We build wafer loaders for step-and-repeat exposure machines.
We need a wafer transfer slide: a bolt-in module that pushes one wafer at a time into a cassette slot.

1. Wafers are 200 mm across, 0.725 mm thick and 55 g. The loader carries them. The module pushes each at least 125 mm, leaves it 1 to 4 mm short of the slot's end, and centres it sideways within 0.5 mm.
2. A push and return takes 3 s at most. Sliding a wafer needs up to 5 N; it must never feel more than 10 N.
3. Slots are 6.35 mm apart. Wafers seated above and below must not be touched, even if the slide overruns.
4. The module reports whether the next slot up holds a wafer, under room lighting.
5. No metal touches a wafer. Wear dust is caught, and a failure of that protection is reported.
6. Services: 12 V servo amplifier with a settable current limit; 5 V and 24 V; a 15-pole D connector; housekeeping vacuum of -67 kPa on 6 x 4 hose, 20 l/min at most. No compressed air. A broken signal cable must read as unsafe.
7. Its underside bolts to two narrow rails, 94 mm apart and open between, that end 15 mm behind the rear screws: four M4 on 101 x 120 mm, and two 4 mm dowels 90 mm apart, centred between the right screws. The pushed wafer runs midway between the rails, its mid-plane 75 mm above this face. Seated wafers end 39.5 mm in front of the front screws.
8. Room, loose leads apart: 200 mm wide, 310 mm long with the slide out, 110 mm above the mounting face and 105 mm below. Mass 3 kg at most.
9. Clean room, 20 to 25 °C, wiped with alcohol. Twice-yearly service is done in place, without upsetting the wafer detection.
10. 120 a year. This is a premium product; a broken wafer costs more than a saved part. The maker is a precision machine shop with sheet-metal work, no budget for steel moulds or dies, and one fitter.

## Design

## What one push demands

I take y along the travel, and heights from the deck, the top of a 12 mm base plate. The pushed wafer then lies at 63 mm.

The slide travels 150 mm. It runs at 250 mm/s, but covers the last 25 mm at 25 mm/s. The time is 114/250 + 25/25 + 139/250 = 2.0 s, plus ramps.

The amplifier limits the push to 8 N, between the 5 N needed and the 10 N allowed. The structure must take the drive's peak of 24 N.

## Keeping the works away from the wafer

| Choice | Option | Result |
|---|---|---|
| Guide | Beside the wafer | Lies over 100 mm from the centre; the module may reach only 100 |
| | Above it | Sheds wear onto it |
| | **Below, under a slotted cover** | Fits, and dust falls away |
| Drive | Air cylinder | No compressed air |
| | Ball screw | Fast enough, but adds a second greased track beside the guide |
| | **Toothed belt** | Wears mainly at two pulleys, which can be enclosed |
| Contact | Two pins | The wafer's notch can catch on one |
| | **Concave arc** | Bridges the notch and centres the wafer |
| Detection | Beam across the cassette | Needs parts over 100 mm out on both sides |
| | Beam from below | Blocked by seated wafers |
| | **Reflection from the rear edge** | Both heads stand behind the pusher |

## An arc that centres, and stops short

The pusher is acetal, 82 mm wide and 4 mm thick, with an arc of 100.5 mm radius. At its tips the arc leans 24° (sin⁻¹ 41/100.5). That exceeds the 11° friction angle at a coefficient of 0.2, so an off-centre wafer slides inward. It can rest 0.5 × sin 11° = 0.1 mm off the arc's middle.

A groove in the carriage aligns the arm. Its play of at most 0.09 mm over 27 mm of flank, with the arc 61 mm away, gives 0.09 × 61/27 = 0.2 mm.

The pusher lies 3.0 mm above the next wafer down and 5.0 mm below the next one up. An acetal pad covers the arm's front. The screw heads in pad and pusher lie 0.2 mm below the acetal faces.

| Slide position | Event | Arc to a seated wafer's edge |
|---|---|---|
| -143.7 | Push ends | 2.3 mm |
| -144 | Limit sensor trips | 2.0 mm |
| -145 | Urethane-capped stop | 1.0 mm |

The pad is still 1.5 mm from fully seated lower wafers at the stop. Stops and sensor flag adjust by 2 mm either way; the front stop and the flag are set on a dummy wafer in the loader.

## One rail between two runs of belt

A single wide miniature ball guide takes all the moments; two round shafts would have to be aligned with each other. The push acts 55 mm above the belt: 24 × 55 = 1.3 N·m. Over the runner block's 31 mm steel body that is a couple of about 43 N, against a 3 kN dynamic rating.

The rail stands on a spine 20 mm high, with the belt passing on both sides. This sets the pulley size. With 30 teeth, the belt's teeth would run 12.8 mm from the centre, where the spine reaches 13.5. With 34 teeth they run at 14.7 mm and clear it, and one turn moves the slide 102 mm.

The motor therefore turns at 250/102 × 60 = 147 rpm. A bought 12 V gear motor giving 0.2 N·m yields 0.2/0.0162 = 12 N.

The motor hangs below the base behind a beam coupling, so belt pull stays off its gearbox. The shaft's two bearings are only 6 mm apart within the base. The 54 N belt pull becomes 54 × 17.5/6 = 158 N on the upper one, and an estimated 220 N at the drive's peak, against a 440 N static rating. I accept that for a thin base.

The idler sits on a sliding plate. A jack screw tensions each run to 27 N, and two screws then clamp the plate.

## Catching the dust

A folded cowl surrounds each pulley. The vacuum draws air from each through a sintered filter and a 1.2 mm jet, an estimated 8 l/min apiece. A vacuum switch distinguishes normal flow, lost supply and clogging filters.

The open slot has too little draught to act as a barrier, so the guide relies on its end seals.

## Looking over the pusher

An infrared emitter and a receiver sit behind lenses under a rear hood that shades them. Each head adjusts in height, swing and lift.

In use both axes lie at 69.35 mm, one slot above the pushed wafer, and cross on the next wafer's edge. The 8.5 mm aperture then starts 1.1 mm above the pusher. Pulsed light separates the echo from room light.

## Making 120 a year

| Pieces | Material | Process and its demands |
|---|---|---|
| Base | Aluminium A356, nickel-plated | Sand-cast, milled. A solid 170 × 255 × 34 block weighs 4.0 kg, mostly chips. Pockets have draft and 3 mm fillets |
| Cover, hood, cowls | Aluminium 5052, anodised | Laser-cut, folded; inside bend radius equals thickness |
| Saddle, arm, belt arm, motor bracket, blocks, optical supports | Aluminium 6061, mostly anodised | Milled from bar, related fits in one holding |
| Pusher, face pad, wire clamps | Acetal | Milled; wafer parts cut dry |
| Lens plates | Aluminium 5052, nickel-plated | Laser-cut, tapped |
| Sensor board | FR4 | Etched, soldered |
| Shaft, sleeve, pin, cover posts, spacers, bearing retainer | Stainless 303 | Turned; the shaft's bearing seats ground |
| Idler plate | Stainless 303 | Milled |
| Flag, belt plate, connector bracket, suction pipe | Stainless 304 | Laser-cut, folded where needed; pipe sawn from tube |
| Lens barrels and caps | Aluminium 6061, black | Turned, thread and seat in one holding |

Guide, gear motor, coupling, belt, pulleys, bearings, lenses, diodes, vacuum fittings, filters and switch are bought.

## One fitter's sequence

1. Fit the shaft and bearings from below, then pulley, coupling and motor.
2. Slide the idler back and lay the belt.
3. Screw down the suction line before its compound cures; tension the belt.
4. Fit rail, cowls, stops and carriage, then sensor board and flag.
5. Fit connector, switch and inlet.
6. Add posts and optical heads, then arm, pad and pusher. Set them on a dummy wafer.
7. Slide the cover on from the front, drop the hood on, and fit the filters from below.

Filters change through two plugs in the underside, and the rail is greased through the slot. Neither job moves the optics.

## Check against the brief

| Target | Verdict |
|---|---|
| Push 125 mm | Met: 138.7 mm from home |
| Stop 1 to 4 mm short | Met: 2.3 mm, as set in the loader |
| Centred within 0.5 mm | To be tested: arm and arc use 0.3 mm; rail and dowel errors add |
| 3 s cycle | To be tested: 2.0 s plus ramps |
| 5 N needed, 10 N at most | To be tested: the current limit is set for 8 N, but friction in gearbox and guide shifts it, and a jam at speed adds a blow. Each limit must be set on a force gauge, and the blow worked out from the inertia of slide and motor: above 10 N, the push must be slower |
| Seated wafers untouched | Met at the stop for fully seated wafers, 1.5 mm clear of the pad; a runaway into the urethane leaves an estimated 0.85 mm, to be tested. Missed for a lower wafer that was itself left 2.3 mm short: the pad clears it by 0.5 mm at the push's end, but would slide it 0.8 mm inward at the stop. The arm's head, pad and front pusher screws must move back 2.5 mm, which leaves 2.5 - 0.8 - (1.5 - 0.85) = 1.05 mm even in that runaway |
| Next slot reported | To be tested: the echo is faint, about 10 mV by estimate; its margin over noise and room light has to be worked out |
| No metal on wafers | Met: acetal only |
| Dust caught, failure reported | Catching to be tested, the open slot above all. Reporting missed until the vacuum switch is wired to the loader |
| Services | Hose (6 × 4) and voltages (12, 5 and 24 V) met. Connector met for motor and sensors, missed for the vacuum switch, whose lead has a four-pole plug of its own. Motor and sensor board use 13 poles: the switch's supply and output must take the other two and its return share the board's 0 V, a break in which has to be tested. Vacuum about 16 l/min, to be tested |
| Broken cable unsafe | Met for the two limits, if the loader pulls the sensor outputs up to its own 5 V. Missed for a single broken core of the others: it reads as an empty slot, or as home. The sensor board must reverse both outputs, to conduct only for an empty slot and at home. It must also withhold "empty" when a wire to emitter or receiver breaks; that monitor has to be worked out. A broken encoder core has to stop the drive by its 0.3 mm following error, to be tested |
| Mounting and wafer position | Met: four M4 on 101 × 120 mm, dowels 90 mm apart, wafer at 63 + 12 = 75 mm, seated edge 30 + 9.5 = 39.5 mm ahead of the front screws |
| Room | Met: 176 of 200 mm wide, 275 of 310 long, 97 of 110 above, 92 of 105 below |
| 3 kg | Estimated 2.4 to 2.7 kg; to be weighed |
| Service in place | Met for filters and grease. Adjusting belt tension, stops or flag needs hood, cover and cassette removed, belt tension the front cowl too |
| Clean room, wiping | Met by plated, anodised, stainless and acetal surfaces; the vacuum switch's ABS case and PVC lead are to be tested with alcohol. 5 °C alters the pusher's width by only 82 × 5 × 0.00011 = 0.05 mm |
| 120 a year, no hard tooling | No hard tooling: met by sand-casting, cutting and folding. One fitter has about two working days apiece; assembly time and cost have to be worked out |

The cover is a further weak spot. Its slot leaves two free lips of 1 mm sheet. By estimate they sink 3.3 mm under a 20 N hand, and the saddle runs 4 mm below. At 20 × 4/3.3 = 24 N they touch it; if wiping can reach that, which has to be tested, the cover must go to 1.5 mm sheet. I keep the slot open at the rear so that the cover draws off past the arm.

## Nudged wafers, false empty slots and unreported dust

The model that follows still has the old arm, sensor outputs and switch plug. All three must change before release: arm or outputs can cost a wafer, and a switch that isn't wired to the loader can't report a failure of the dust protection.

design.py (build123d, millimetres) builds the pieces and their assembly, and ends with product, the parts list, where each made piece names the folder of its shop programs. Its other words: bodies: what moves as one, the first standing still; joins: how the copies of a body hold; joints: a tree, each at 0 in the pose drawn; flexible: thin and springy; stops: copies that meet at the end of a range; couples: gears, screws, belts and cables; cables: drawn only; order: each copy with the way it comes from, and how far; show: about six seconds of the product at work; stands: false if it is held, hung or bolted down; mounted: what a wall, door or bench holds; part_of: the larger machine; in_place: wound, tied or threaded where it sits; yearly: how many are made in a year; spec: the ratings, loads, sizes and flows of such a product; drives: what moves each axis; tools: tool points with their payload; tolerances: datums, sizes and fits that matter, by piece. Part 1 of 4:

FILE: design.py
"""Wafer transfer slide: a belt-driven pusher on a ball guide, with two optical heads under a hood."""
import math

from build123d import *


# y runs from the front face to the hood; heights count from the deck, the base's top face.
DECK = 105  # the deck above the lowest point

# Threads and screws
PITCH = {2: 0.4, 2.5: 0.45, 3: 0.5, 4: 0.7, 5: 0.8, 16: 1.5}
CLEAR = {2: 2.4, 2.5: 2.9, 3: 3.4, 4: 4.5}
CAP_HEAD = {2: (3.8, 1.5), 2.5: (4.5, 2), 3: (5.5, 2.5), 4: (7, 3)}  # head, key
DOMED_HEAD = {2: (3.5, 1.3, 0.8), 3: (6.9, 1.9, 0.3), 4: (8, 3.1, 1.3)}  # JIS B 1111 pan and truss, ISO 7045: across, high, rim
CROSS = {2: (2.2, 1.1), 3: (3.3, 1.7), 4: (4.4, 2.2)}  # recesses: across, deep
FLAT_HEAD_D, FLAT_SINK_D, FLAT_CLEAR = 3.8, 4.4, 2.2  # M2 to ISO 7046: head, countersink, hole
M3_SINK_D, M3_SINK_KEY, M3_SINK_SOCKET = 6.8, 2, 1.3
M3_BORE_D = 6.5
M2_WASHER, M2_WASHER_T = (2.2, 5), 0.3
M3_WASHER, M3_WASHER_T = (3.2, 7), 0.5
M4_WASHER, M4_WASHER_T = (4.3, 9), 0.8
M3_NUT_FLATS, M3_NUT_T = 5.5, 2.4
M2_DEPTH, M3_DEPTH, M4_DEPTH, PORT_DEPTH = 5, 7, 7.5, 4.8  # blind threads
RELIEF = {4: (3.1, 1.3), 14: (12.5, 2)}  # diameter and width of the groove behind an outside thread
THREAD_ALLOWANCE = 0.08  # outside threads are cut so much under, to 6g; anodised, the lens barrel keeps 0.06 of play in its cap's bare 6H
EDGE, LEAD_IN = 0.3, 0.5  # chamfers of small and of large ends and mouths

# Base
BASE_W, BASE_L, BASE_T, BASE_CHAMFER = 110, 255, 12, 0.5
WING_W, WING_Y, WING_R, REAR_R = 170, 176, 4, 2
LEDGE_Y, LEDGE_DROP = 189, 3
SPINE_X, SPINE_Y, SPINE_H, SPINE_R = (-13.5, 12), (40.5, 210), 20, 1
UNDERCUT_D, UNDERCUT_L, UNDERCUT_Z = 40, 6, (1.5, 14.5)  # the idler slides back under the spine's nose
DATUM_H = 2  # the rail lies against a datum edge on the spine's left
HOLLOW_W, HOLLOW_Y, HOLLOW_DEPTH = 14, (50, 197), 14  # the spine is hollow from below
HOLLOW_R, HOLLOW_DRAFT = 6, 3
POCKET_DEPTH, POCKET_R, POCKET_FILLET, POCKET_DRAFT = 4, 7, 3, 10
FRONT_POCKET_X, FRONT_POCKET_Y = (16, 46), (32, 162)
REAR_POCKET_X, REAR_POCKET_Y = (16, 76), (184, 241)
PORT_BOSS_D, PORT_BOSS_PITCH = 17, 16
PORT_RIB_W, PORT_RIB_R = 11, 5
WIRE_HOLE_X, WIRE_HOLE_Y, WIRE_HOLE_W, WIRE_HOLE_L = 69.5, 230.5, 11, 20
CABLE_HOLE, OPTICS_HOLE = (40, 233), (24.5, 141)
CABLE_HOLE_W, CABLE_HOLE_L = 8, 18  # the board's two plugs pass through these
MOUNT_X, MOUNT_Y = 50.5, (30, 150)  # the host's four M4 screws
DOWEL_Y, DOWEL_D, DOWEL_DEPTH = (45, 135), 4, 7  # 4 H7 for the host's dowels
STANDOFF_X, STANDOFF_Y, STANDOFF_L, STANDOFF_FLATS = 45, 176, 15, 7  # one on each side
STANDOFF_STUD, STANDOFF_THREAD = 8, 8

# Cover and hood
COVER_L, COVER_TOP, COVER_GAP, COVER_T = 254, 46, 0.5, 1  # the hood's back closes its rear end
SLOT_W, SLOT_Y, SLOT_R = 16, 3, 5  # it runs out at the rear, so that the cover draws off past the arm
CORNER_GAP, MITRE_STEPS = 0.2, 4
POST_X, POST_INSET = (50, 44), 5.5  # the rear pair stands nearer the slot's open end
POST_D, POST_STUD, POST_FLATS, POST_FLATS_L = 6, 6, 5, 4
POST_H = COVER_TOP - COVER_T
POSTS = [(s * x, y) for x, y in zip(POST_X, (POST_INSET, COVER_L - POST_INSET)) for s in (-1, 1)]
HOOD_Y, HOOD_TOP, HOOD_T = 207, 84.5, 1.2
HOOD_SIDE_SCREW_Y, HOOD_REAR_SCREW_X, HOOD_SCREW_Z = 220, 60.5, -6
HOOD_NOTCH, HOOD_NOTCH_L = 4, BASE_T + HOOD_SCREW_Z + 3 / 2  # the slots' ends rest on the M3 screws
HOOD_THREAD = 5.6

# Wide miniature ball guide, size 12
RAIL_W, RAIL_H, RAIL_Y = 24, 8.5, (8, 218)
RAIL_FIRST_HOLE, RAIL_PITCH, RAIL_SCREWS = 43.5, 40, 5
RAIL_HOLES = [RAIL_FIRST_HOLE + RAIL_PITCH * k for k in range(RAIL_SCREWS)]
RAIL_HOLE_D, RAIL_BORE_D, RAIL_BORE = 4.5, 8, 4.5
RACE_Z, RACE_D, RAIL_CHAMFER = 6, 2.2, 0.4  # the balls' grooves
GUIDE_H, GUIDE_PLAY = 14, 0.05
BLOCK_W, BLOCK_L, BLOCK_STEEL_L, BLOCK_GAP = 40, 44.4, 31, 4
BLOCK_HOLES, BLOCK_THREAD = [(x, y) for x in (-14, 14) for y in (-7.5, 7.5)], 3.5
WIPER_T, GREASE_HOLE_D, GREASE_HOLE_Z = 1.2, 1.2, 11.3
CARRIAGE_Y = 189
STROKE = (-145, 5)

# Carriage
SADDLE_L = 44
SADDLE_T = 7  # it runs 4 under the cover, whose lips sink 1.8 under 10 N and 3.3 under 20
SADDLE_W, SADDLE_BORE, SADDLE_CORNER = 42, 4, 0.5
SADDLE_LIP = 1.5  # bears on the runner block's datum side
SADDLE_Z = SPINE_H + GUIDE_H
SADDLE_TOP, SADDLE_MID = SADDLE_Z + SADDLE_T, SADDLE_Z + SADDLE_T / 2
NECK_W, NECK_Y, NECK_R = 10, (177.5, 212.5), 5
NECK_SCREWS, NECK_BORE = (182.5, 207.5), 3.5
NECK_SEAT_W, NECK_SUNK = 10.05, 1  # a groove in the saddle keeps the arm on the rail's centre line
NECK_FLANK_BAND = 0.01  # either way, for each flank of the groove and of the arm's foot
NECK_RELIEF, NECK_RELIEF_R = 0.2, 4  # under the head's fillets, so that only flanks milled in one holding bear in the groove
HEAD_W, HEAD_Y, HEAD_Z = 30, 140, (48, 60)
WAFER_D, WAFER_PLAY = 200, 1  # the arc takes the edge of a 200 mm wafer (SEMI M1) and centres it within 0.2
WAFER_PITCH = 6.35  # of the host's cassette (SEMI E1)
SEAT_CLEAR = 1  # on its front stop the arc is so far short of a fully seated wafer, and the pad 1.5
PUSHER_ARC_R = (WAFER_D + WAFER_PLAY) / 2
PUSHER_W, PUSHER_T, PUSHER_ARC_Y, PUSHER_WING_Y = 82, 4, 136.5, 157.5
TONGUE_W, TONGUE_R = HEAD_W, 5
GROOVE_W, GROOVE_DEPTH = 5, 2
PUSHER_SCREW_X, PUSHER_SCREW_Y = 10, (144, 172)
PUSHER_SCREWS = [(s * PUSHER_SCREW_X, y) for y in PUSHER_SCREW_Y for s in (-1, 1)]
PAD_T, PAD_SCREW_Z = 3, 54
SCREW_SUNK = 0.2  # the heads lie under the faces of pusher and pad, so that no steel meets a wafer
SUNK_MOUTH_D = FLAT_SINK_D + 2 * SCREW_SUNK

# Belt and pulleys, HTD 3M
DRIVE_Y, IDLER_Y = 229, 22
BELT_PITCH, BELT_W, BELT_Z = 3, 9, 8
BELT_BACK, BELT_LAND = 0.8, 0.38  # outside and inside the pitch line
BELT_TOOTH = [(0.35, 1.15), (0.65, 0.94), (0.88, 0.55), (1.1, 0)]  # half a tooth: along the belt, depth
TOOTH_GAP_W, TOOTH_GAP_DEPTH, TOOTH_GAP_R = 2.3, 1.25, 0.9
PULLEY_TEETH, PULLEY_FACE = 34, 10
FLANGE_D, FLANGE_T = 36, 1
HUB_D, HUB_L, HUB_SCREW_L = 16, 7, 5
PULLEY_R = PULLEY_TEETH * BELT_PITCH / (2 * math.pi)
PULLEY_H = PULLEY_FACE + 2 * FLANGE_T
PULLEY_Z = BELT_Z - PULLEY_H / 2
BELT_TEETH = PULLEY_TEETH + 2 * (DRIVE_Y - IDLER_Y) // BELT_PITCH

# Belt clamp
BELT_ARM_T, BELT_ARM_L = 6, 40
BELT_ARM_SCREWS, BELT_ARM_STEP = (-16, 16), (18.5, 23)
BELT_ARM_X, BELT_ARM_TOP = SADDLE_W / 2 + BELT_ARM_T, SADDLE_TOP
JAW_X, JAW_Y, JAW_Z, JAW_LAND_Z = 13, 2.5, 2.5, 13
JAW_L, JAW_TEETH = 15.5, 5
JAW_SCREWS, JAW_SCREW_Z = (-4.5, 4.5), 15.2
JAW_SQUEEZE = 0.12
JAW_FACE_X, JAW_SEAT_X = PULLEY_R - BELT_LAND, PULLEY_R + BELT_BACK - JAW_SQUEEZE
BELT_PLATE_T, BELT_PLATE_H, BELT_PLATE_R = 2, 15.7, 1

# Idler; a jack screw pushes its plate forward in a pocket of the deck
# The belt is set to 27 N, at which its left run rings at 90 Hz
IDLER_PLATE_X, IDLER_PLATE_W, IDLER_PLATE_T, IDLER_PLATE_R = (-44, 7), 20, 6, 2
IDLER_SCREWS, IDLER_TRAVEL = (-37, -24), (-2, 6)  # forward to take the belt up, back to lay it over the flanges
IDLER_SUNK, IDLER_PLAY, IDLER_POCKET_R = 4.5, 0.2, 3.5
JACK_X, JACK_Z, JACK_SCREW_L, JACK_BORE = -24, 5.5, 20, 13
LUG_W, LUG_T, LUG_H = 8, 3, 7
JACK_BLOCK_Y, JACK_SEAT_Z, JACK_HOLES = (41, 62), 6, [(-48, 46), (-48, 57)]
IDLER_PLATE_TOP = IDLER_PLATE_T - IDLER_SUNK
IDLER_BEARING = (4, 5.6, 9, 4)  # 684: bore, inner ring, outside, width
IDLER_SEAT_D, IDLER_WEB_D = 8.992, 7.8  # seats 9 M7, and the shoulder between them
IDLER_SEAT_SUNK = 3  # the lower seat is so much deeper, and takes in the pin's collar
PIN_D, PIN_SHOULDER_D, PIN_STUD, PIN_TIP = 3.98, 5.4, 5.5, 2  # seat 4 f7
PIN_COLLAR_D, PIN_COLLAR_L, PIN_FLATS = 8, 1.5, 7
PIN_GROOVE_D, PIN_GROOVE_W, PIN_END_PLAY = 3.2, 0.65, 0.1
E_CLIP_D, E_CLIP_T, E_CLIP_MOUTH = 7, 0.6, 2.7  # DIN 6799
PIN_SEAT = (PULLEY_Z + IDLER_SEAT_SUNK - IDLER_PLATE_TOP, PULLEY_Z + PULLEY_H + PIN_END_PLAY - IDLER_PLATE_TOP)

# End stops: urethane-capped bolts that are set within 2 either way and locked, the front one on a dummy wafer in the host
STOP_X, STOP_W, STOP_L, STOP_H = 24.5, 7, 19, 30
STOP_WALL, STOP_FOOT, STOP_SCREWS = 6, 6, (9.5, 15.5)
BUMPER_D, BUMPER_L, BUMPER_HEAD, BUMPER_STUD, BUMPER_Z = 5, 3, 2, 15, 26
BUMPER_OUT = 4.5  # from the block to the bolt's head, with the lock nut between
STOP_REACH = BELT_ARM_L / 2 + BUMPER_L + BUMPER_HEAD + BUMPER_OUT + STOP_WALL
STOP_Y = (CARRIAGE_Y + STROKE[0] - STOP_REACH, CARRIAGE_Y + STROKE[1] + STOP_REACH)

# Drive shaft
DRIVE_BEARING = (6, 8.2, 13, 5)  # 686: bore, inner ring, outside, width
BEARING_LIP, LIP_D = 1, 11
SPACER_BORE, SPACER_D, SPACER_T, INNER_SPACER_PLAY = 10.5, 12.9, 1, 0.1
BEARING_SEAT_D, HUB_SEAT_D = 6.002, 5.98  # ground to 6 j5 under the bearings' thin rings, turned to 6 f7 under sleeve, pulley and coupling
BEARING_SEAT_BAND = (-0.004, 0.001)  # 5.998 to 6.003, so that the turning rings don't creep
SHAFT_D, SHAFT_END, SHAFT_TOP = 6, -23, PULLEY_Z + PULLEY_H + HUB_L
SHAFT_FLAT, SHAFT_FLAT_L = 0.5, 7
COLLAR_D, COLLAR_L = 8, 3
SLEEVE_L, CENTRE_HOLE_D = PULLEY_Z + BEARING_LIP, 2

# Retainer, coupling and motor bracket
RETAINER_D, RETAINER_T, RETAINER_PCD = 22, 2, 17.5
COUPLING_D, COUPLING_L, COUPLING_TOP = 20, 22, -16
COUPLING_SCREW, COUPLING_SCREW_L = 3, 6  # from each end, length
BEAM_TURNS, BEAM_PITCH, BEAM_CUT = 7, 1.1, 0.3  # the coupling's helical cut
BEAM_BORE, BEAM_L, BEAM_GROOVE = 7, 11, 0.5  # it lies between two grooves
BRACKET_W, BRACKET_T, BRACKET_FOOT_T, BRACKET_CORNER = 30, 3.5, 5, 9
BRACKET_LEG_Y, BRACKET_END_Y = (210, 215), 245
BRACKET_TOE_Y, BRACKET_SCREW_X, BRACKET_SCREW_Y = 193, 9, 198.5
BRACKET_PIN_X, BRACKET_PIN_Y = 10.5, 206  # two dowels in its foot keep the motor within 0.08 of the shaft's axis
BRACKET_PILOT_D = 16  # 16 H7 for the gearhead's pilot

# Gear motor
MOTOR_Z, GEARHEAD_D, GEARHEAD_L = -42.5, 30, 50
GEARHEAD_SEAMS = [(-7, 0.1), (-3.8, 0.7), (0, 0.8)]  # V grooves round its flange: height, depth
MOTOR_D, MOTOR_L = 28, 7
ENCODER_D, ENCODER_L, ENCODER_SEAM = 26, 4.5, 0.5
MOTOR_PILOT_D, MOTOR_PILOT_H, MOTOR_PCD, MOTOR_THREAD = 15.98, 2, 24, 5.5
MOTOR_SHAFT_L, MOTOR_JOURNAL, MOTOR_PLAY = 12, 10, 0.06
OUTLET_W, OUTLET_Z = 6, 3.3  # the cable's angled outlet
TIE_Z, TIE_W, TIE_T = -77, 3.6, 1
TIE_HEAD, TIE_HEAD_AT = (4.2, 5, 4.6), 165

# Optical heads; x is given for the right one. In use the lenses are lifted and toed in, to look over the pusher at the next wafer's edge
FOOT_X, FOOT_Y, FOOT_T = (60.5, 84), (210, 230), 8
FOOT_SCREW_X, FOOT_SCREW_Y = 78.5, 215
FOOT_PIN_Y, FOOT_PIN_D, FOOT_PIN_L = 226, 3, 10
FOOT_PIN_TIGHT, FOOT_PIN_SLIP = 2.98, 3.03  # reamed in the base, and in the feet of posts and motor bracket
COLUMN_X, COLUMN_Y, COLUMN_TOP, COLUMN_CHAMFER = (64.5, 72.5), (212, 228), 73, 1
COLUMN_ROOT_R = 1.8  # the cutter's radius at the column's front and rear root
STRIP_T, STRIP_Y, STRIP_Z = 4, (212.5, 218.5), (12, 70)
STRIP_MID, STRIP_SCREW_Z = sum(STRIP_Y) / 2, (17, 41, 65)
RISER_W, RISER_BOTTOM = 10, 14
RISER_HEAD_X, RISER_HEAD_Z = (54.5, 68.5), (75, 79)
RISER_SCREW_Z = (22, 61)
RISER_RANGE, SWING = (-2, 1), 12  # a head is set in height, clear of the hood, and swung either way
RISER_SLOT_L, RISER_SLOT_Z = RISER_RANGE[1] - RISER_RANGE[0] + 3, [z + sum(RISER_RANGE) / 2 for z in RISER_SCREW_Z]
RISER_Y = STRIP_Y[1] + RISER_W / 2
PIVOT_X, EAR_W, EAR_T, EAR_CHAMFER = 57.5, 5.4, 5, 1
SWIVEL_X, SWIVEL_Y, SWIVEL_Z = (36.5, 53.5), (217, 230), (51, 78.5)
CHANNEL_H, CHANNEL_END, CHANNEL_R = 20.4, 51.5, 3  # the lens plate lies in a channel of the swivel block
CHANNEL_FLARE, LIFT = 13, (-1.5, 14)  # the plate turns on its screw from the channel's floor to its sloping roof
LENS_X, LENS_Z = 17, 64
LENS_PLATE_Y, LENS_PLATE_T, LENS_PLATE_H, LENS_PLATE_SCREW_X = 221, 3, 20, 43.5
LENS_PLATE_END, LENS_PLATE_R = 48.5, 5
BARREL_D, BARREL_L = 20, 9
MOUTH_D, MOUTH_L, APERTURE_D = 11.5, 1, 8.5
BARREL_THREAD, BARREL_PITCH, BARREL_SPIGOT, BARREL_HOLE_D = 14, 1, 9, 14.4
LENS_D, LENS_T, LENS_CURVE_R = 10, 2.8, 10.3  # it throws the diode's chip on the wafer as a spot of 5
LENS_BORE, LENS_SEAT = 10.1, 2
CAP_L, CAP_BORE, CAP_RELIEF, CAP_CHAMFER = 14, 9, (14.3, 2), 1
CAP_FLATS, CAP_FLATS_L = 18, 4
DIODE_D, DIODE_L, DIODE_BORE = 5, 4.5, 5.1
DIODE_FLANGE_D, DIODE_FLANGE_T, DIODE_PITCH, DIODE_LEAD_L = 5.8, 1, 2.54, 4
WIRE_CLAMP_T, WIRE_CLAMP_SCREW_X, WIRE_CLAMP_SCREW_Y = 3, (41.5, 48.5), 222.4
WIRE_GROOVE_Y, WIRE_GROOVE_W, WIRE_GROOVE_DEPTH = 226.7, 4.8, 1.2  # pinches up to three wires by 0.3

# Sensor board and flag
BOARD_X, BOARD_Y, BOARD_Z = 40, (34, 222), 6
BOARD_W, BOARD_T, BOARD_R = 20, 1.6, 1
BOARD_SCREWS, BOARD_HOLE_D = (52, 130, 208), 3.2
BOARD_SPACER_FLATS, BOARD_SPACER_STUD, BOARD_SPACER_THREAD = 5.5, 6, 4.5
SOLDER_PIN_W, SOLDER_PIN_L = 0.5, 3
SENSOR_W, SENSOR_L, SENSOR_H = 13.3, 6, 10.8
SENSOR_GAP, SENSOR_FLOOR, SLIT_W, SLIT_Z = 5, 3, 0.5, (6.5, 9.5)
SENSOR_PINS, SENSOR_PIN_HOLE = (10, 2.54), 0.8
HEADER_PITCH, HEADER_PIN_HOLE, HEADER_ENDS, HEADER_WALL = 2, 0.75, 3.9, 0.5  # JST PH
HEADER_POLES, HEADER_Y, HEADER_BODY_Y, HEADER_BODY_H, HEADER_H = 7, 218, (-2.8, 1.7), 6, 8
SIDE_HEADER_POLES, SIDE_HEADER_L, SIDE_HEADER_H, SIDE_HEADER_REACH = 5, 7.6, 4.8, 6.25
TRIMMER_Y, TRIMMER_HOLE_D = 113, 5  # the wafer channel's gain is set from below, through the base
FLAG_L, FLAG_T = 12, 0.8
FLAG_TOP, FLAG_STEP_Z, FLAG_TIP_Z = 39, 24, 12
FLAG_SCREW_Z, FLAG_ADJUST = (30, 35.5), 4  # its slots set the limits within 2 either way
FLAG_BLADE_X = BOARD_X - BELT_ARM_X - FLAG_T / 2
LIMIT_LEAD, HOME = (1, 2), -5  # the front and the rear limit trip so far before their stops
PUSH_SHORT = 0.3  # the push ends so far before the front limit
BEAMS = (CARRIAGE_Y - FLAG_L / 2 + STROKE[0] + LIMIT_LEAD[0], CARRIAGE_Y + FLAG_L / 2 + HOME, CARRIAGE_Y + FLAG_L / 2 + STROKE[1] - LIMIT_LEAD[1])

# Host connector, a 15-pole D shell to IEC 60807-3, and its bracket
PANEL_W, PANEL_H, PANEL_T, PANEL_R = 46, 26, 1.5, 2
PANEL_Y, PANEL_FOOT = 120, 16
PANEL_SCREW_X, PANEL_SCREW_Y = 11.5, 130
SOCKET_Z, SOCKET_SCREWS, SOCKET_HOLE_D, SOCKET_CUTOUT = -28, 33.3, 3.4, (26.8, 10)
LOCK_FLATS, LOCK_L, LOCK_STUD, LOCK_THREAD = 5, 4.8, 5, 3.8  # they hold the connector, and take the screws of the host's socket
D_FLANGE, D_FLANGE_T = (39.2, 12.5, 1), 1  # wide, high, corner
D_BODY, D_BODY_L = (27, 10.5, 2), 5
D_SHELL, D_SHELL_R, D_SHELL_T, D_SHELL_L = (27, 9.2, 80), 2.5, 0.4, 6
D_ROWS, D_PITCH = ((-1.42, 8), (1.42, 7)), 2.74  # each row's height and poles
D_PIN_D, D_PIN_L, D_NUT_D, D_NUT_L = 1, 5, 5.2, 4
CUP_D, CUP_BORE, CUP_DEPTH, CUP_END = 1.6, 1.1, 2.5, 8

# Wiring
WIRE_D, WIRE_LAY, BUNDLE_BEND = 1.5, 28, 6.5  # the heads' twisted wires
BUNDLE_TURN = (78.5, 182)  # they turn inward behind the standoffs
CABLE_D, CABLE_BEND, CORE_D, MOTOR_CORES = 3.2, 10, 0.8, 6  # the cables of motor and board
STRIPPED_L, HEADER_LOOP = 12, 10  # their loose cores at the connector and over the board
CLIP_Y, CABLE_X, BUNDLE_X = 170, 6, 37  # a row of four P-clips
CLIP_BORE, CLIP_T, CLIP_W, CLIP_REACH, CLIP_HOLE_D = 3, 1.2, 10, 9.5, 4.4
CLIP_STACK, CLIP_BEND, CLIP_END_R = 2.6, 1, 4  # over both legs, the upper leg's bend, the legs' ends

# Vacuum inlet, M5 fittings
PORT_Y, INLET_X, SWITCH_X, INLET_Z = 198.5, -66, -50.5, 6
FITTING_W, FITTING_D, FITTING_CHAMFER, HEXAGON_BEVEL = 8, 7.8, 0.6, 30
M5_GASKET, GASKET_T = (5.1, 7.8), 0.5
FITTING_STUD, FITTING_PORT, FITTING_BORE, CROSS_BORE = 3.5, 4, 2.5, 2
BANJO_REACH, BANJO_H, BANJO_HEAD_H = 7, 10, 2.6
BANJO_SLOT, BANJO_SLOT_AT = 1.2, -50
COUPLER_L, COUPLER_NECK_D, COUPLER_BODY_D, COUPLER_FLATS = 20.5, 7.4, 8.6, 8.5
COUPLER_NUT_Z, COUPLER_HEXAGON_Z = (GASKET_T, 3), (3.2, 9.5)
RELEASE_D, RELEASE_Z = 9.6, 16
KNURL_TEETH, KNURL_W, KNURL_ANGLE = 18, 0.5, 30
SPIGOT_D, SPIGOT_L = 4.5, 8
PLUG_L, PLUG_D, PLUG_FLATS, PLUG_NECK_L = 5, 6.6, 8, 1.2
ELBOW_REACH, NIPPLE_D, NIPPLE_H, UNION_NUT_Z = 5.5, 7.2, 15, (7, 14)
HOSE_SEAT = (6, 5)  # for the host's 6 x 4 hose

# Dust extraction: each pulley runs in a cowl, from which a filter draws air through a jet in the manifold
DRILLING_D, DRILLING_Z, DRILLING_L = 4.2, -4, 33
PLUG_THREAD, INLET_DEPTH, SWITCH_DEPTH = 6.5, 6.3, 9  # the drilling's plug goes in with thread sealant
RISE_X, RISE_D = -49, 2.5
SEAL_BORE, SEAL_CORD, SEAL_RECESS_D, SEAL_RECESS = 3, 1, 5.1, 0.78
MANIFOLD_X, MANIFOLD_Y, MANIFOLD_H = (-52.5, -19), (189.5, 240), 18  # the jack block has the same section
MANIFOLD_SCREWS, MANIFOLD_SEAT = (-38, -30), -4.5
PASSAGE_D, PASSAGE_THREAD, PASSAGE_L = 3.3, 5.5, MANIFOLD_X[1] - RISE_X
SUCTION_X, SUCTION_Z, JET_D = -37, 14, 1.2  # each jet passes 8 l/min, so that air enters the cowls at about 300 and 360 mm/s, against the belt's 250
PIPE_D, PIPE_WALL, PIPE_L, PIPE_SOCKET = 6, 1, 135, (6.1, 4)
FILTER_L, FILTER_D, FILTER_TIP_D, FILTER_HEXAGON_Z = 11, 7, 5.5, (GASKET_T, 4)
FILTER_Y, FILTER_Z, FILTER_PORT, RECESS_W = (52, 230), 5, 6, 14  # the filters hang in recesses of jack block and manifold
WELL_D, WELL_SEAT_D, WELL_SEAT_Z = 16, 20, -6.5  # they are changed from below, through plugged wells M16 x 1.5 in the base
WELL_PLUG_D, WELL_PLUG_HEAD, WELL_PLUG_L, WELL_PLUG_CUP, WELL_PLUG_SLOT = 18, 3, 5, (12, 5.5), 1.2
COWL_T, COWL_GAP, COWL_PLAY = 1, 0.5, 1  # sheet; off deck, spine and blocks; round flanges and hub
COWL_HALF = FLANGE_D / 2 + COWL_PLAY + COWL_T
IDLER_COWL_X, IDLER_COWL_Y = -46, (COVER_T + COWL_GAP, 35)  # its left wall; its right one ends before the belt clamp
DRIVE_COWL_X = -30  # its wing on the manifold
IDLER_COWL_SCREWS, DRIVE_COWL_SCREWS = [(SUCTION_X, 45), (JACK_X, 45)], [(-25, 214), (-25, 234)]
COWL_MARGIN = 4.5  # from a screw to the tab's end

# Vacuum switch
SWITCH_W, SWITCH_D = 24.5, 12.5
SWITCH_NECK, SWITCH_FOOT, SWITCH_CASE = 10, 7.5, 35.5
SWITCH_HEXAGON_Z, SWITCH_PORT = (GASKET_T, 3.6), 5
SWITCH_HOLE_X, SWITCH_HOLE_Z, SWITCH_HOLE_D = 9.5, -4.8, 3
SWITCH_LID_T, SEAM_W = 1, 0.2
BOOT_D, BOOT_H, BOOT_PLATE_W, BOOT_PLATE_T = 8, 8, 12, 1.6
BOOT_CORE_D, BOOT_SLOT_W, BOOT_SLOT_Z = 5.5, 1.2, (4.3, 6.5)

# The switch's lead and plug; places are outward and up from the boot's end
LEAD_D = 4
LEAD_SWING = 45
LEAD_PATH = [(0, 0), (2.5, -7.5), (14, -21.5), (40, -30), (56, -23)]
SHRINK_END, SHRINK_D = (70.5, -5), 4.4
SHRINK_BULGE = [(2.2, 6), (3.2, 10), (3.2, 14), (2.1, 17)]  # radius, place along the sleeve
LEAD_CORE_D, SHIELD_D = 1.4, 1.7
SHIELD_PATH = [(65, -16.5), (63, -22), (67, -24.5), (71.5, -17), (75, -5)]
PLUG_AT, PLUG_LEAN = (73, 3.5), 15
HOUSING_W, HOUSING_L, HOUSING_COLLAR_L, HOUSING_STEP = 6.5, 10, 5.5, 0.3
HOUSING_LIP, LATCH_WINDOW = 0.8, (1.8, 1.5, 1)
SHROUD_W, SHROUD_D, SHROUD_L, SHROUD_WALL = 10.5, 7.5, 16, 1
SHROUD_NOTCH_W, SHROUD_NOTCH_L = 3.5, 1
POLE_PITCH, CONTACT_D, CONTACT_L, SHROUD_DEPTH = 3, 1, 6, 9
TAG_BAND_W, TAG_BAND_T, TAG_HEAD, TAG_AT = 2.5, 0.9, 4.5, 2.5
TAG_W, TAG_L, TAG_T, TAG_NECK = 6.5, 16, 1, 1.8

UP, DOWN, FRONT, REAR, LEFT, RIGHT = (0, 0, 0), (180, 0, 0), (90, 0, 0), (-90, 0, 0), (0, -90, 0), (0, 90, 0)  # where a piece's z points
ON, UNDER = (Align.CENTER, Align.CENTER, Align.MIN), (Align.CENTER, Align.CENTER, Align.MAX)
SIDES = (-1, 1)


# ---- Features


def spot(x, y, z, facing=UP):
    return Location((x, y, z), facing)


def outward(side):
    return RIGHT if side > 0 else LEFT


def circle_of(pcd, count, start):
    return [(pcd / 2 * math.cos(a), pcd / 2 * math.sin(a)) for a in (math.radians(start + 360 * k / count) for k in range(count))]


def patch(u, v, radius=0, mode=Mode.ADD):
    """A rectangle between the limits u and v."""
    with Locations((sum(u) / 2, sum(v) / 2)):
        if radius:
            RectangleRounded(abs(u[1] - u[0]), abs(v[1] - v[0]), radius, mode=mode)
        else:
            Rectangle(abs(u[1] - u[0]), abs(v[1] - v[0]), mode=mode)


def slab(x, y, z, mode=Mode.ADD):
    """A box between the limits x, y and z."""
    with Locations((sum(x) / 2, sum(y) / 2, sum(z) / 2)):
        Box(abs(x[1] - x[0]), abs(y[1] - y[0]), abs(z[1] - z[0]), mode=mode)


def span(width, middle=0):
    return middle - width / 2, middle + width / 2


def less(limits, origin):
    return tuple(v - origin for v in limits)


def around(places, origin, *z):
    """Places (x, y) on the deck as seen from a piece's origin, at the height z if one is given."""
    return [(x - origin[0], y - origin[1], *z) for x, y in places]


def bore(d, depth):
    """A flat-bottomed or through hole under each current location."""
    Cylinder(d / 2, depth, align=UNDER, mode=Mode.SUBTRACT)


def drilled(d, depth):
    """A blind hole with its drill point."""
    bore(d, depth)
    with Locations((0, 0, -depth)):
        Cone(0, d / 2, 0.3 * d, align=UNDER, mode=Mode.SUBTRACT)


def tapped(d, depth):
    """A blind thread, drilled three pitches deeper."""
    bore(d, depth)
    drilled(d - PITCH[d], depth + 3 * PITCH[d])


def countersunk(d, head, depth):
    bore(d, depth)
    Cone(0, head / 2, head / 2, align=UNDER, mode=Mode.SUBTRACT)


def reamed(d, depth):
    """A blind fit, drilled 0.2 under and 1 deeper."""
    bore(d, depth)
    drilled(round(d - 0.2, 1), depth + 1)


def stud(d, length):
    """Profile of an outside thread under a shoulder at z = 0, from its chamfered tip to its relief."""
    root, width = RELIEF[d][0] / 2, RELIEF[d][1]
    return [(root, -length), (d / 2, d / 2 - root - length), (d / 2, -width), (root, -width), (root, 0)]


def turned(profile, mode=Mode.ADD):
    """Revolves a profile of (radius, z) about z."""
    with BuildSketch(Plane.XZ) as section:
        Polygon(*profile, align=None)
    revolve(section.sketch, Axis.Z, mode=mode)


def rod(d, z):
    """A cylinder between the limits z."""
    with Locations((0, 0, z[0])):
        Cylinder(d / 2, z[1] - z[0], align=ON)


def hexagon(flats, z, mode=Mode.ADD):
    with BuildSketch(Plane.XY.offset(z[0])) as section:
        RegularPolygon(flats / 2, 6, major_radius=False)
    extrude(section.sketch, amount=z[1] - z[0], mode=mode)


def bevelled_hexagon(flats, z):
    """A hexagon with its corners turned off at both ends."""
    r, half = flats / 2, (z[1] - z[0]) / 2
    with BuildPart() as nut:
        hexagon(flats, z)
        turned([(0, z[0]), (r, z[0]), (r + half / math.tan(math.radians(HEXAGON_BEVEL)), z[0] + half), (r, z[1]), (0, z[1])], Mode.INTERSECT)
    return nut.part


def cross_recess(top, across, depth):
    for plane in (Plane.XZ, Plane.YZ):
        with BuildSketch(plane) as wing:
            Polygon((-across / 2, top), (-across / 8, top - depth), (across / 8, top - depth), (across / 2, top), (0, top + depth), align=None)
        extrude(wing.sketch, amount=across / 10, both=True, mode=Mode.SUBTRACT)


def bend(centre, first, second, length, t):
    """A square bend of inside radius t about a line through centre, between two outward directions."""
    with BuildSketch(Plane(centre, x_dir=first, z_dir=Vector(first).cross(Vector(second)))) as section:
        Circle(2 * t)
        Circle(t, mode=Mode.SUBTRACT)
        Rectangle(2 * t, 2 * t, align=Align.MIN, mode=Mode.INTERSECT)
    extrude(section.sketch, amount=length / 2, both=True)


def mitre(t):
    """How far a bend runs on past the top to cover the round of its neighbour, at even steps down to its flange."""
    return [(2 * t + CORNER_GAP) * math.sin(k / MITRE_STEPS * math.pi / 2) - CORNER_GAP for k in range(MITRE_STEPS + 1)]


def mitred_bend(centre, out, length, t):
    """A bend along x, from a level top of that length down toward out, with both ends mitred."""
    sections, along = [], Vector(1, 0, 0)
    for k, run in enumerate(mitre(t)):
        angle = k / MITRE_STEPS * math.pi / 2
        radial = Vector(out) * math.sin(angle) + Vector(0, 0, math.cos(angle))
        with BuildSketch(Plane(centre, x_dir=along, z_dir=along.cross(radial))) as section:
            patch(span(length + 2 * run), (t / 2, 3 * t))
        sections.append(section.sketch)
    with BuildPart() as fold:
        bend(centre, out, (0, 0, 1), 2 * length, t)
        loft(sections, mode=Mode.INTERSECT)
    return fold.part


def ring(inside, outside, height):
    with BuildPart() as piece:
        Cylinder(outside / 2, height, align=ON)
        Hole(inside / 2)
    return piece.part


RETAINER_SCREWS = circle_of(RETAINER_PCD, 3, 90)
MOTOR_SCREWS = circle_of(MOTOR_PCD, 4, 45)
STOP_HOLES = [(STOP_X, y - s * d) for s, y in zip(SIDES, STOP_Y) for d in STOP_SCREWS]
FOOT_HOLES = [(s * FOOT_SCREW_X, FOOT_SCREW_Y) for s in SIDES]
FOOT_PINS = [(s * FOOT_SCREW_X, FOOT_PIN_Y) for s in SIDES]
BRACKET_PINS = [(s * BRACKET_PIN_X, BRACKET_PIN_Y) for s in SIDES]
WIRE_HOLES = [(s * WIRE_HOLE_X, WIRE_HOLE_Y) for s in SIDES]
CABLE_HOLES = [spot(*CABLE_HOLE, 0), spot(*OPTICS_HOLE, 0, (0, 0, 90))]
BOARD_HOLES = [(BOARD_X, y) for y in BOARD_SCREWS]
MOUNT_HOLES = [(s * MOUNT_X, y) for s in SIDES for y in MOUNT_Y]
STANDOFF_HOLES = [(s * STANDOFF_X, STANDOFF_Y) for s in SIDES]
CLIPS = [(s * x, s * way) for s in SIDES for x, way in ((BUNDLE_X - CLIP_REACH, 1), (CABLE_X + CLIP_REACH, -1))]  # x of the screw, side of the loop
UNDER_M4 = MOUNT_HOLES + [(x, CLIP_Y) for x, _ in sorted(CLIPS)] + [(s * BRACKET_SCREW_X, BRACKET_SCREW_Y) for s in SIDES]
UNDER_M3 = [(s * PANEL_SCREW_X, PANEL_SCREW_Y) for s in SIDES]
IDLER_SHIFT, IDLER_ADJUST = sum(IDLER_TRAVEL) / 2, IDLER_TRAVEL[1] - IDLER_TRAVEL[0]
UNDERCUT_Y = SPINE_Y[0] + UNDERCUT_L - UNDERCUT_D / 2
WELLS = [(SUCTION_X, y) for y in FILTER_Y]
IDLER_POCKET = ((IDLER_PLATE_X[0] - IDLER_PLAY, IDLER_PLATE_X[1] + IDLER_PLAY),
                span(IDLER_PLATE_W + IDLER_ADJUST + 2 * (IDLER_POCKET_R - IDLER_PLATE_R), IDLER_Y + IDLER_SHIFT))


# ---- Base, cover and hood


def base_plan():
    with BuildSketch() as plan:
        patch(span(BASE_W), (0, WING_Y))
        patch(span(WING_W), (WING_Y, BASE_L))
        fillet(plan.vertices().group_by(Axis.Y)[1], WING_R)
        fillet(plan.vertices().group_by(Axis.Y)[-1], REAR_R)
    return plan.sketch


def cast_pocket(mouth, depth, draft):
    with BuildPart() as pocket:
        extrude(mouth, amount=depth, taper=draft)
        fillet(pocket.edges().group_by(Axis.Z)[-1], POCKET_FILLET)
    return pocket.part


def base_pockets():
    """The rooms that are cast into the base's underside."""
    underside = Plane.XY.offset(-BASE_T)
    with BuildSketch(underside) as mouths:
        for s in SIDES:
            patch([s * x for x in FRONT_POCKET_X], FRONT_POCKET_Y, POCKET_R)
            patch([s * x for x in REAR_POCKET_X], REAR_POCKET_Y, POCKET_R)
        patch(span(PORT_RIB_W, SWITCH_X), (WING_Y, PORT_Y), mode=Mode.SUBTRACT)
        with Locations((SWITCH_X, PORT_Y), (SWITCH_X, PORT_Y + PORT_BOSS_PITCH)):  # two bosses on a rib; the vacuum switch takes the front one
            Circle(PORT_BOSS_D / 2, mode=Mode.SUBTRACT)
        fillet(mouths.vertices().filter_by(lambda v: v.Y > WING_Y and abs(v.X - SWITCH_X) < PORT_RIB_W / 2 + 1), PORT_RIB_R)
    with BuildSketch(underside) as hollow:
        patch(span(HOLLOW_W), HOLLOW_Y, HOLLOW_R)
    return [cast_pocket(mouth, POCKET_DEPTH, POCKET_DRAFT) for mouth in mouths.sketch.faces()] + [cast_pocket(hollow.sketch, HOLLOW_DEPTH, HOLLOW_DRAFT)]


def make_base():
    """Origin: middle of the deck's front edge."""
    plan, pockets = base_plan(), base_pockets()
    with BuildPart() as base:
        extrude(plan, amount=-BASE_T)
        chamfer(base.edges().group_by(Axis.Y)[0], BASE_CHAMFER)
        with BuildSketch():  # the wings' lower ledges
            for s in SIDES:
                patch((s * BASE_W / 2, s * WING_W), (WING_Y - 2 * WING_R, LEDGE_Y), WING_R)
        extrude(amount=-LEDGE_DROP, mode=Mode.SUBTRACT)
        with BuildSketch():
            patch(SPINE_X, SPINE_Y, SPINE_R)
        extrude(amount=SPINE_H + DATUM_H)
        slab(span(RAIL_W), RAIL_Y, (SPINE_H, SPINE_H + DATUM_H), Mode.SUBTRACT)  # seat for the wide size 12 rail
        with Locations((0, UNDERCUT_Y, UNDERCUT_Z[1])):
            bore(UNDERCUT_D, UNDERCUT_Z[1] - UNDERCUT_Z[0])
        add(pockets, mode=Mode.SUBTRACT)
        with BuildSketch():
            patch(*IDLER_POCKET, IDLER_POCKET_R)
        extrude(amount=-IDLER_SUNK, mode=Mode.SUBTRACT)
        with BuildSketch():  # ways for the wires
            with Locations(WIRE_HOLES):
                SlotOverall(WIRE_HOLE_L, WIRE_HOLE_W, rotation=90)
        extrude(amount=-BASE_T, mode=Mode.SUBTRACT)
        chamfer(base.edges(Select.LAST).filter_by_position(Axis.Z, -0.01, 0.01), LEAD_IN)
        with BuildSketch():
            with Locations(CABLE_HOLES):
                SlotOverall(CABLE_HOLE_L, CABLE_HOLE_W)
        extrude(amount=-BASE_T, mode=Mode.SUBTRACT)
        chamfer(base.edges(Select.LAST).filter_by(Axis.Z, reverse=True), LEAD_IN)
        # from above
        with Locations([(0, y, SPINE_H) for y in RAIL_HOLES] + JACK_HOLES):
            tapped(3, M3_DEPTH)
        with Locations(POSTS + FOOT_HOLES):
            tapped(4, M4_DEPTH)
        with Locations(FOOT_PINS):
            reamed(FOOT_PIN_TIGHT, FOOT_PIN_L / 2 + LEAD_IN)
        with Locations(STOP_HOLES + BOARD_HOLES):
            bore(3, BASE_T)
        with Locations((BOARD_X, TRIMMER_Y)):
            bore(TRIMMER_HOLE_D, BASE_T)
        with Locations([(x, IDLER_Y) for x in IDLER_SCREWS] + STANDOFF_HOLES):
            bore(4, BASE_T)
        with Locations((INLET_X, PORT_Y)):  # M5 vacuum port
            bore(5, PORT_DEPTH)
            bore(DRILLING_D, INLET_DEPTH)
        with Locations((RISE_X, PORT_Y)):  # from the switch port to the manifold
            drilled(RISE_D, -DRILLING_Z)
        # from below
        with Locations(spot(0, DRIVE_Y, -BASE_T, DOWN)):  # 13 H7 for two 686 bearings
            countersunk(DRIVE_BEARING[2], DRIVE_BEARING[2] + 2 * LEAD_IN, BASE_T - BEARING_LIP)
            bore(LIP_D, BASE_T)
        with Locations([spot(x, DRIVE_Y + y, -BASE_T, DOWN) for x, y in RETAINER_SCREWS]):
            tapped(2, M2_DEPTH)
        with Locations([spot(x, y, -BASE_T, DOWN) for x, y in UNDER_M3]):
            tapped(3, M3_DEPTH)
        with Locations([spot(x, y, -BASE_T, DOWN) for x, y in UNDER_M4]):
            tapped(4, M4_DEPTH)
        with Locations([spot(MOUNT_X, y, -BASE_T, DOWN) for y in DOWEL_Y]):
            reamed(DOWEL_D, DOWEL_DEPTH)
        with Locations([spot(x, y, -BASE_T, DOWN) for x, y in BRACKET_PINS]):
            reamed(FOOT_PIN_TIGHT, FOOT_PIN_L / 2 + LEAD_IN)
        with Locations([spot(x, PORT_Y, -BASE_T, DOWN) for x in MANIFOLD_SCREWS]):
            bore(M3_BORE_D, BASE_T + MANIFOLD_SEAT)
            bore(CLEAR[3], BASE_T)
        with Locations([spot(x, y, -BASE_T, DOWN) for x, y in WELLS]):
            bore(WELL_SEAT_D, BASE_T + WELL_SEAT_Z)
            bore(WELL_D, BASE_T)
        with Locations(spot(SWITCH_X, PORT_Y, -BASE_T, DOWN)):  # M5 switch port
            bore(5, PORT_DEPTH)
            drilled(DRILLING_D, SWITCH_DEPTH)
        # from the edges
        with Locations(spot(-WING_W / 2, PORT_Y, DRILLING_Z, LEFT)):  # cross drilling between the ports
            bore(5, PLUG_THREAD)
            drilled(DRILLING_D, DRILLING_L)
        with Locations([spot(s * WING_W / 2, HOOD_SIDE_SCREW_Y, HOOD_SCREW_Z, outward(s)) for s in SIDES]):
            tapped(3, HOOD_THREAD)
        with Locations([spot(s * HOOD_REAR_SCREW_X, BASE_L, HOOD_SCREW_Z, REAR) for s in SIDES]):
            tapped(3, HOOD_THREAD)
    return base.part

def make_cover():
    """A tray, open at the rear, that draws out forward from under the arm and the optical heads. Origin: on the deck, under the middle of the front face."""
    t, half, fold = COVER_T, BASE_W / 2, COVER_TOP - 2 * COVER_T
    with BuildPart() as cover:
        with BuildSketch(Plane.XY.offset(COVER_TOP)) as top:
            patch(span(BASE_W - 4 * t), (2 * t, COVER_L))
            patch(span(SLOT_W), (SLOT_Y, COVER_L), mode=Mode.SUBTRACT)
            fillet(top.vertices().filter_by_position(Axis.X, -SLOT_W, SLOT_W), SLOT_R)
            with Locations(POSTS):
                Circle(CLEAR[3] / 2, mode=Mode.SUBTRACT)
        extrude(amount=-t)
        for s in SIDES:
            bend((s * (half - 2 * t), COVER_L / 2 + t, fold), (s, 0, 0), (0, 0, 1), COVER_L - 2 * t, t)
            slab((s * half, s * (half - t)), (t + CORNER_GAP, COVER_L), (COVER_GAP, fold))
        add(mitred_bend((0, 2 * t, fold), (0, -1, 0), BASE_W - 4 * t, t))
        slab(span(BASE_W), (0, t), (COVER_GAP, fold))
    return cover.part


POST_OUTSIDE = [*stud(4, POST_STUD), (POST_D / 2, 0), (POST_D / 2, POST_H - EDGE), (POST_D / 2 - EDGE, POST_H)]


def make_cover_post():
    with BuildPart() as post:
        turned([(0, -POST_STUD), *POST_OUTSIDE, (0, POST_H)])
        with Locations((0, 0, POST_H)):
            tapped(3, M3_DEPTH)
        for s in SIDES:  # spanner flats
            slab((s * POST_FLATS / 2, s * POST_D), span(POST_D), (POST_H - POST_FLATS_L, POST_H), Mode.SUBTRACT)
    return post.part


def make_hood():
    """Roof, two sides and a back. Origin: on the deck, under the middle of the roof's front edge."""
    t, half, depth = HOOD_T, WING_W / 2, BASE_L - HOOD_Y
    fold = HOOD_TOP - 2 * t
    with BuildPart() as hood:
        slab(span(WING_W - 2 * t), (0, depth - t), (HOOD_TOP - t, HOOD_TOP))
        for s in SIDES:
            bend((s * (half - t), (depth - t) / 2, fold), (s, 0, 0), (0, 0, 1), depth - t, t)
            slab((s * half, s * (half + t)), (0, depth - CORNER_GAP), (-BASE_T, fold))
        add(mitred_bend((0, depth - t, fold), (0, 1, 0), WING_W - 2 * t, t))
        slab(span(WING_W + 2 * t), (depth, depth + t), (-BASE_T, fold))
        with BuildSketch(Plane.YZ):  # open slots that drop over the screws
            with Locations((HOOD_SIDE_SCREW_Y - HOOD_Y, -BASE_T)):
                SlotOverall(2 * HOOD_NOTCH_L, HOOD_NOTCH, rotation=90)
        extrude(amount=WING_W, both=True, mode=Mode.SUBTRACT)
        with BuildSketch(Plane.XZ.offset(-depth)):
            with Locations([(s * HOOD_REAR_SCREW_X, -BASE_T) for s in SIDES]):
                SlotOverall(2 * HOOD_NOTCH_L, HOOD_NOTCH, rotation=90)
        extrude(amount=-t, mode=Mode.SUBTRACT)
    return hood.part


# ---- Guide and carriage


def rail_section(play):
    with BuildSketch(Plane.XZ) as section:
        patch(span(RAIL_W + 2 * play), (-play, RAIL_H + play))
        chamfer(section.vertices().group_by(Axis.Y)[-1], RAIL_CHAMFER)
        with Locations([(s * RAIL_W / 2, RACE_Z) for s in SIDES]):
            Circle(RACE_D / 2 - play, mode=Mode.SUBTRACT)
    return section.sketch


def make_rail():
    with BuildPart() as rail:
        extrude(rail_section(0), amount=RAIL_Y[1] - RAIL_Y[0], dir=(0, 1, 0))
        with Locations([(0, y - RAIL_Y[0], RAIL_H) for y in RAIL_HOLES]):
            CounterBoreHole(RAIL_HOLE_D / 2, RAIL_BORE_D / 2, RAIL_BORE)
    return rail.part


def make_runner_block():
    with BuildPart() as block:
        slab(span(BLOCK_W), span(BLOCK_STEEL_L), (BLOCK_GAP, GUIDE_H))
        chamfer(block.edges().filter_by(Axis.Y), EDGE)
        slab(span(BLOCK_W - 2 * EDGE), span(BLOCK_L - 2 * WIPER_T), (BLOCK_GAP, GUIDE_H - EDGE))  # ball returns
        slab(span(BLOCK_W - 4 * EDGE), span(BLOCK_L), (BLOCK_GAP, GUIDE_H - 2 * EDGE))  # wipers
        extrude(rail_section(GUIDE_PLAY), amount=BLOCK_L, both=True, mode=Mode.SUBTRACT)
        with Locations([(x, y, GUIDE_H) for x, y in BLOCK_HOLES]):
            bore(3, BLOCK_THREAD)
        with Locations([spot(0, s * BLOCK_L / 2, GREASE_HOLE_Z, facing) for s, facing in zip(SIDES, (FRONT, REAR))]):  # greased through the cover's slot
            bore(GREASE_HOLE_D, (BLOCK_L - BLOCK_STEEL_L) / 2)
    return block.part


def make_saddle():
    """Origin: middle of the face that bears on the runner block."""
    with BuildPart() as saddle:
        slab(span(SADDLE_W), span(SADDLE_L), (-SADDLE_LIP, SADDLE_T))
        chamfer(saddle.edges().filter_by(Axis.Z), SADDLE_CORNER)
        slab((-BLOCK_W / 2, SADDLE_W / 2), span(SADDLE_L), (-SADDLE_LIP, 0), Mode.SUBTRACT)  # seat for the wide size 12 block
        slab(span(NECK_SEAT_W), span(SADDLE_L), (SADDLE_T - NECK_SUNK, SADDLE_T), Mode.SUBTRACT)
        with Locations([(x, y, SADDLE_T) for x, y in BLOCK_HOLES]):
            CounterBoreHole(CLEAR[3] / 2, M3_BORE_D / 2, SADDLE_BORE)
        with Locations([(0, y - CARRIAGE_Y, SADDLE_T) for y in NECK_SCREWS]):
            bore(3, SADDLE_T)
        with Locations([spot(SADDLE_W / 2, y, SADDLE_T / 2, RIGHT) for y in BELT_ARM_SCREWS]):
            tapped(3, M3_DEPTH)
    return saddle.part


def make_arm():
    """The neck that rises through the slot, and the head under the pusher. Origin: middle of the saddle's top."""
    neck, (low, top), front = less(NECK_Y, CARRIAGE_Y), less(HEAD_Z, SADDLE_TOP), HEAD_Y - CARRIAGE_Y
    with BuildPart() as arm:
        with BuildSketch(Plane.XY.offset(low)) as plan:
            patch(span(HEAD_W), (front, neck[0]))
            patch(span(NECK_W), neck)
            fillet(plan.vertices().group_by(Axis.Y)[1].sort_by(Axis.X)[1:3], NECK_R)
        extrude(amount=top - low)
        slab(span(NECK_W), neck, (-NECK_SUNK, low))
        with BuildSketch(Plane.XY.offset(low)), Locations([(s * (NECK_W / 2 - NECK_RELIEF + NECK_RELIEF_R), neck[0]) for s in SIDES]):
            SlotCenterToCenter(2 * NECK_R, 2 * NECK_RELIEF_R, rotation=90)
        extrude(amount=-low - NECK_SUNK, mode=Mode.SUBTRACT)
        with Locations([(0, y - CARRIAGE_Y, top) for y in NECK_SCREWS]):
            CounterBoreHole(CLEAR[3] / 2, M3_BORE_D / 2, NECK_BORE)
        with Locations([(x, y - CARRIAGE_Y, top) for x, y in PUSHER_SCREWS]):
            bore(2, M2_DEPTH)
            bore(2 - PITCH[2], top - low)
        with Locations([spot(s * PUSHER_SCREW_X, front, PAD_SCREW_Z - SADDLE_TOP, FRONT) for s in SIDES]):
            tapped(2, M2_DEPTH)  # these holes vent into those of the pusher
    return arm.part


def make_pusher():
    """Origin: underside, at the deepest point of the arc."""
    wing, tail = PUSHER_WING_Y - PUSHER_ARC_Y, NECK_Y[0] - PUSHER_ARC_Y
    with BuildPart() as pusher:
        with BuildSketch() as plan:
            patch(span(PUSHER_W), (-wing, wing))
            patch(span(TONGUE_W), (wing, tail))
            fillet(plan.vertices().group_by(Axis.Y)[1].sort_by(Axis.X)[1:3], TONGUE_R)
            with Locations((0, -PUSHER_ARC_R)):
                Circle(PUSHER_ARC_R, mode=Mode.SUBTRACT)
        extrude(amount=PUSHER_T)
        for s in SIDES:  # the wings give a little at these grooves
            slab((s * TONGUE_W / 2, s * (TONGUE_W / 2 + GROOVE_W)), (-wing, tail), (0, GROOVE_DEPTH), Mode.SUBTRACT)
        with Locations([(x, y - PUSHER_ARC_Y, PUSHER_T) for x, y in PUSHER_SCREWS]):
            countersunk(FLAT_CLEAR, SUNK_MOUTH_D, PUSHER_T)
    return pusher.part


def make_face_pad():
    with BuildPart() as pad:
        Box(TONGUE_W, HEAD_Z[1] - HEAD_Z[0], PAD_T, align=ON)
        with Locations([(s * PUSHER_SCREW_X, 0, PAD_T) for s in SIDES]):
            countersunk(FLAT_CLEAR, SUNK_MOUTH_D, PAD_T)
    return pad.part
